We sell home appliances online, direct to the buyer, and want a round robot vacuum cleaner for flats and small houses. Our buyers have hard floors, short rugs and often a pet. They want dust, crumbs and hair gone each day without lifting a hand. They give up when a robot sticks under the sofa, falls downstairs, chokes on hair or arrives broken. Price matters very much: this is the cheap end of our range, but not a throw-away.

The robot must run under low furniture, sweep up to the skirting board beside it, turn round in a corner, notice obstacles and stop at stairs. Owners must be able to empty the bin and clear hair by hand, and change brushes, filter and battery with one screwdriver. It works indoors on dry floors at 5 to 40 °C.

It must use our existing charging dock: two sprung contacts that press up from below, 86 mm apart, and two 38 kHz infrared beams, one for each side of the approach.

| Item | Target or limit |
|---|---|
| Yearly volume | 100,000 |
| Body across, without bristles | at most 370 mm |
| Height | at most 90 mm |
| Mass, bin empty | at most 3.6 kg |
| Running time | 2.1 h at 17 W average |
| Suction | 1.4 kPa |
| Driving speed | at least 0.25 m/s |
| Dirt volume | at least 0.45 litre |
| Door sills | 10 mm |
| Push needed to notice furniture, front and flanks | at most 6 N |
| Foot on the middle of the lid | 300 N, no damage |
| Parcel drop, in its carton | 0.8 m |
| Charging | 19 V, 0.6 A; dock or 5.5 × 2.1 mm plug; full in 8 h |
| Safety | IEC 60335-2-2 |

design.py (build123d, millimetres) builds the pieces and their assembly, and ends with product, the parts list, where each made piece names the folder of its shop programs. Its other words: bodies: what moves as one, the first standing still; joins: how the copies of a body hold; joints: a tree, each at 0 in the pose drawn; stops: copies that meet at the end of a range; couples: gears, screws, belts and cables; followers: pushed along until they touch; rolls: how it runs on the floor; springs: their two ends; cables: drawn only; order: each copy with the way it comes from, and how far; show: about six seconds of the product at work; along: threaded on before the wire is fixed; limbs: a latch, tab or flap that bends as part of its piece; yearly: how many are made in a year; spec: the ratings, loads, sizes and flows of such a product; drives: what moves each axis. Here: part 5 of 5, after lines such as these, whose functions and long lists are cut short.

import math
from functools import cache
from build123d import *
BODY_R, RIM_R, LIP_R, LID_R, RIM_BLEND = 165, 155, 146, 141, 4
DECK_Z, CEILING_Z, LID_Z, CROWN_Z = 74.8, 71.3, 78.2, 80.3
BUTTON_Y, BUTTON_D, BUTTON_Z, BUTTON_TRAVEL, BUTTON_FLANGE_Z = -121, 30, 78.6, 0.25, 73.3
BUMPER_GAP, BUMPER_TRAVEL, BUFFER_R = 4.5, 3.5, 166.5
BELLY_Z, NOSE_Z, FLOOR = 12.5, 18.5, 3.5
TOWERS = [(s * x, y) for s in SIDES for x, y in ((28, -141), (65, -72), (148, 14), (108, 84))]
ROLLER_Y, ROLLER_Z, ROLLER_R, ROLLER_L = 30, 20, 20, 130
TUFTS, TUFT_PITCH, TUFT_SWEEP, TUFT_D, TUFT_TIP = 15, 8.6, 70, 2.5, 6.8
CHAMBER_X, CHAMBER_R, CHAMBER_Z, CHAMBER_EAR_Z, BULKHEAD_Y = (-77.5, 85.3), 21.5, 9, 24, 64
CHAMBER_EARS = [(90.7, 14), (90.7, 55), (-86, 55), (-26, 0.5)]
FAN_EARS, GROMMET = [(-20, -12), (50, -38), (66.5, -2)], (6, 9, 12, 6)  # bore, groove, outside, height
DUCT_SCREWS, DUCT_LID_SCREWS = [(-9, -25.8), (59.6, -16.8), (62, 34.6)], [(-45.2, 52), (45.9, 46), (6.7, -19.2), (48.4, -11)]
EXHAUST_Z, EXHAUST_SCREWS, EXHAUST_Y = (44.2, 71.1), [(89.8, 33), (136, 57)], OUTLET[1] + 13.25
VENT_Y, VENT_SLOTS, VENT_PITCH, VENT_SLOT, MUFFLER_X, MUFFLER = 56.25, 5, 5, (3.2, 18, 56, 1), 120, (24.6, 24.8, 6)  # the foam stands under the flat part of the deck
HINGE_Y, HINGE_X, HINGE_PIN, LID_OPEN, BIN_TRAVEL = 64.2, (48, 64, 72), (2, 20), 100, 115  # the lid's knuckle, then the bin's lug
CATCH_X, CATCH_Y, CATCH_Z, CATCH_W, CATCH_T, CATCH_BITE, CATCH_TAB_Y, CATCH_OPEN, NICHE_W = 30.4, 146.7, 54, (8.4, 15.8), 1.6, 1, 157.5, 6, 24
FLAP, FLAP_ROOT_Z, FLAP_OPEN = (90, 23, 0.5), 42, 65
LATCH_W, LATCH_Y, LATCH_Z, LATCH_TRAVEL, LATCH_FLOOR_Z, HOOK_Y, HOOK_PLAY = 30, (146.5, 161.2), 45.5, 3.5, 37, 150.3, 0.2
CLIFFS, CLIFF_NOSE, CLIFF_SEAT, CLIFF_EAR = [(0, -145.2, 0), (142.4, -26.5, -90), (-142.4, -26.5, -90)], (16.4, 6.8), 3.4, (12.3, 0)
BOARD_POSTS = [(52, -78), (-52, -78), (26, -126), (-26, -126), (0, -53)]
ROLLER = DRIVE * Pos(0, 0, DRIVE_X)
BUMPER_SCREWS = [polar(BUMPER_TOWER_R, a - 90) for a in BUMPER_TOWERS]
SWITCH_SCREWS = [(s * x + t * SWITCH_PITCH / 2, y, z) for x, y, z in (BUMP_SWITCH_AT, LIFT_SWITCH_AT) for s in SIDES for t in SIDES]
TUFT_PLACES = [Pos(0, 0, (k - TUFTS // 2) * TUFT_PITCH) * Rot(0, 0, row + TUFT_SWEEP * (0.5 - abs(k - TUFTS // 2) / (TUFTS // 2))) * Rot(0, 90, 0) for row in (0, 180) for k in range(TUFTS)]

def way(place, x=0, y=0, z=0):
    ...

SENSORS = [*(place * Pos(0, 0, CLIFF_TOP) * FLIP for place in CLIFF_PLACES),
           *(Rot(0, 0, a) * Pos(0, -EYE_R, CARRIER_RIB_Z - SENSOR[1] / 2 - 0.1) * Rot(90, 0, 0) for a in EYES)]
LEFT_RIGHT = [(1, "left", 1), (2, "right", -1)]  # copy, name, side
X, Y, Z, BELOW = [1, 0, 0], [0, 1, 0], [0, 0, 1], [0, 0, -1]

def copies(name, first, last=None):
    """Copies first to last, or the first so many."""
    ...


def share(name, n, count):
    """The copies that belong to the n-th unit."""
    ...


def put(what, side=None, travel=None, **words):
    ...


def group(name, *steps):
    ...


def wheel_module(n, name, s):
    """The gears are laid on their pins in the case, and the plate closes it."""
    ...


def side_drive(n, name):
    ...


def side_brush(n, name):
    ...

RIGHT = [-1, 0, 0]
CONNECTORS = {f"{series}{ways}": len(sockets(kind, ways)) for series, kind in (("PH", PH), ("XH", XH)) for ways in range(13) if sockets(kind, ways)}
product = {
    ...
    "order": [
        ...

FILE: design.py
        *(put([f"{piece}-{n}", f"{piece} lever-{n}"], Z, 60) for piece in ("Bump switch", "Microswitch") for n in (1, 2)), put(copies("Microswitch screw", len(SWITCH_SCREWS)), Z, 60),
        group("castor", put("Castor fork-1"), put("Castor stem-1", BELOW, 45), put("Castor roller-1", BELOW, 25), put("Castor pin-1", X, 25)), put("@castor", BELOW, 35),
        *(step for n, name, s in LEFT_RIGHT for step in (side_drive(n, name), put(f"@{name} side drive", Z, 65), put(share("Side drive screw", n, 3), Z, 45))),
        group("roller drive", put("Drive plate-1"), put("Drive bush-1", X, 15), put("Roller pin-1", RIGHT, 15), put(["Roller motor-1", "Roller motor shaft-1"], X, 20),
              put(share("Motor screw", 3, 2), RIGHT, 15), put("Roller output gear-1", RIGHT, 30), put("Roller cluster gear-1", RIGHT, 15), put("Roller pinion-1", RIGHT, 15),
              put("Drive case-1", RIGHT, 20), put("Drive case screw-1", X, 50)),
        group("chamber", put("Roller chamber-1"), put(["Dirt gasket-1", "Air gasket-1"], Y, 10), put("Air gasket-2", [0, -1, 0], 10), put("@roller drive", RIGHT, 50), put(copies("Drive mounting screw", 2), X, 30)),
        put("@chamber", Z, 75), put(copies("Chamber screw", len(CHAMBER_EARS)), Z, 55),
        *(step for n, name, s in LEFT_RIGHT for step in (
            wheel_module(n, name, s), put(f"@{name} module", Z, 80), put(f"Spacer-{n}", [s, 0, 0], 30), put(f"Pivot screw-{n}", [s, 0, 0], 30), put(f"Pivot cap-{n}", Z, 40),
            put(share("Cap screw", n, 2), Z, 40), put(f"Wheel spring-{n}", Z, 20), put(f"Horn washer-{n}", [s, 0, 0], 30), put(f"Horn screw-{n}", [s, 0, 0], 30))),
        group("fan", put("Volute-1"), put(copies("Fan grommet", len(FAN_EARS)), Z, 15), put(["Fan motor-1", "Fan motor shaft-1"], BELOW, 15), put(share("Small motor screw", 3, 2), Z, 20),
              group("impeller", put("Impeller-1"), put("Impeller shroud-1", Z, 10)), put("@impeller", Z, 15)),
        group("exhaust", put("Exhaust duct-1"), put("Exhaust gasket-1", RIGHT, 10), put("Exhaust filter-1", Z, 30)), put("@exhaust", Z, 35), put(copies("Exhaust screw", len(EXHAUST_SCREWS)), Z, 40),
        put("@fan", Z, 55), put(copies("Fan screw", len(FAN_EARS)), Z, 40),
        put("Duct-1", Z, 25), put(copies("Duct screw", len(DUCT_SCREWS)), Z, 25), put("Duct lid-1", Z, 15), put(copies("Duct screw", len(DUCT_SCREWS) + 1, len(DUCT_SCREWS + DUCT_LID_SCREWS)), Z, 15),
        group("board", put("Main board-1"), *(put(copies(f"{name} socket", count), Z, 10) for name, count in CONNECTORS.items())), put("@board", Z, 35),
        put(copies("Main board screw", len(BOARD_POSTS)), Z, 35),
        # The bumper's carrier goes on before the top shell, so that its loom is plugged in with the others while the board lies open
        put(copies("Bumper spring", 2), [0, -1, 0], 40),
        group("bumper", put("Bumper carrier-1"), group("dock", put("Dock hood-1"), put("Dock board-1", Y, 10)), put("@dock", Z, 30),
              put(copies("Sensor board", len(CLIFFS) + 1, len(SENSORS)), Z, 20), put("Buffer strip-1", Z, 45), put("Sensor window-1", Z, 30)),
        put("@bumper", path=[[0, 0, -FLOOR], [0, -170, 0]]), *(put(copies(f"{name} plug", count), Z, 25) for name, count in CONNECTORS.items()),
        group("bin", put("Bin-1"), put(["Inlet flap-1", "Collar gasket-1"], path=[[0, 10, 0], [0, 0, 50]]), put("Latch spring-1", Z, 35), put("Latch-1", Z, 40),
              group("bin lid", put("Bin lid-1"), put("Bin seal-1", BELOW, 25),
                    group("tray", put("Filter tray-1"), put("Prefilter-1", Z, 25), put("Pleated filter-1", Z, 25), put("Filter gasket-1", Z, 20)), put("@tray", BELOW, 20)),
              put("@bin lid", Z, 35), put("Hinge pin-1", X, 45), put("Hinge pin-2", RIGHT, 45)),
        put("@bin", Y, BIN_TRAVEL),
        group("top", put("Top shell-1"), group("key", put("Button board-1"), put(["Key switch-1", "Key plunger-1"], Z, 10)), put("@key", BELOW, 40), put(copies("Button board screw", 2), BELOW, 40)),
        put("@top", Z, 45), put(copies("Shell screw", len(TOWERS)), BELOW, 75), put("Button-1", Z, 15), put("Lid-1", Z, 15), put("Trim ring-1", Z, 10),
        put("Bumper shell-1", Z, 30), put(copies("Bumper screw", len(BUMPER_SCREWS)), BELOW, 60),
        put("Battery pad-1", BELOW, 35), put("Battery plug-1", BELOW, 35), put("Battery-1", BELOW, 35), put("Battery door-1", BELOW, 15), put(copies("Door screw", 2), BELOW, 15),
        group("roller", put("Roller core-1"), *(put(copy, way(ROLLER * place, z=1), 10) for copy, place in zip(copies("Roller tuft", 2 * TUFTS), TUFT_PLACES)),
              put(copies("Roller blade", 2), X, ROLLER_L + 5), put("Drive plug-1", RIGHT, 15), put("Idle plug-1", X, 15), put("Roller pin-2", X, 20),
              group("idle cap", put("Idle cap-1"), put(["Bearing inner ring-1", "Bearing outer ring-1"], RIGHT, 10)), put("@idle cap", X, 15)),
        put("@roller", path=[[5.3, 0, 0], [0, 0, -45]]),
        # By hand the guard is hooked in at the front and swung up until its clips catch; here it goes in straight
        group("guard", put("Roller guard-1"), put("Squeegee-1", BELOW, 15), put(copies("Guard wire", 2), BELOW, 10)), put("@guard", BELOW, 25),
        *(step for n, name, s in LEFT_RIGHT for step in (side_brush(n, name), put(f"@{name} side brush", BELOW, 20), put(f"Brush screw-{n}", BELOW, 20))),
    ],
    "show": [
        {"move": {"button": BUTTON_TRAVEL}, "seconds": 0.3},
        {"move": {"button": 0}, "seconds": 0.2},
        {"move": {"roll": 400, "left brush": 1440, "right brush": 1440, "roller": 3600, "fan": 7200}, "seconds": 2, "steady": True},
        {"move": {"bumper": BUMPER_TRAVEL}, "seconds": 0.3},
        {"move": {"bumper": 0, "roll": 300, "left brush": 1800, "right brush": 1800, "roller": 4680, "fan": 9360}, "seconds": 0.7},
        {"move": {"latch": LATCH_TRAVEL}, "seconds": 0.2},
        {"move": {"bin": BIN_TRAVEL}, "seconds": 0.6},
        {"move": {"lid catch": CATCH_OPEN}, "seconds": 0.2},
        {"move": {"bin lid": LID_OPEN}, "seconds": 0.6},
        {"move": {"bin lid": 0}, "seconds": 0.6},
        {"move": {"lid catch": 0}, "seconds": 0.1},
        {"move": {"bin": 0}, "seconds": 0.6},
        {"move": {"latch": 0}, "seconds": 0.2},
    ],
    # The watts are the average of a normal run; at rated torques it takes 29
    "spec": {"size": [2 * BODY_R, 2 * BODY_R, CROWN_Z], "grams": 3200, "volts": 14.4, "watts": 17, "run_hours": 2.1,
             "flows": [{"of": "air", "bar": 0.014, "in": [0, ROLLER_Y + CHAMBER_R - 1, CHAMBER_Z + 3], "out": [BODY_R - 16.5, VENT_Y, VENT_SLOT[2]],
                        "open": {"inlet flap": FLAP_OPEN}, "bore": 5}]},
}
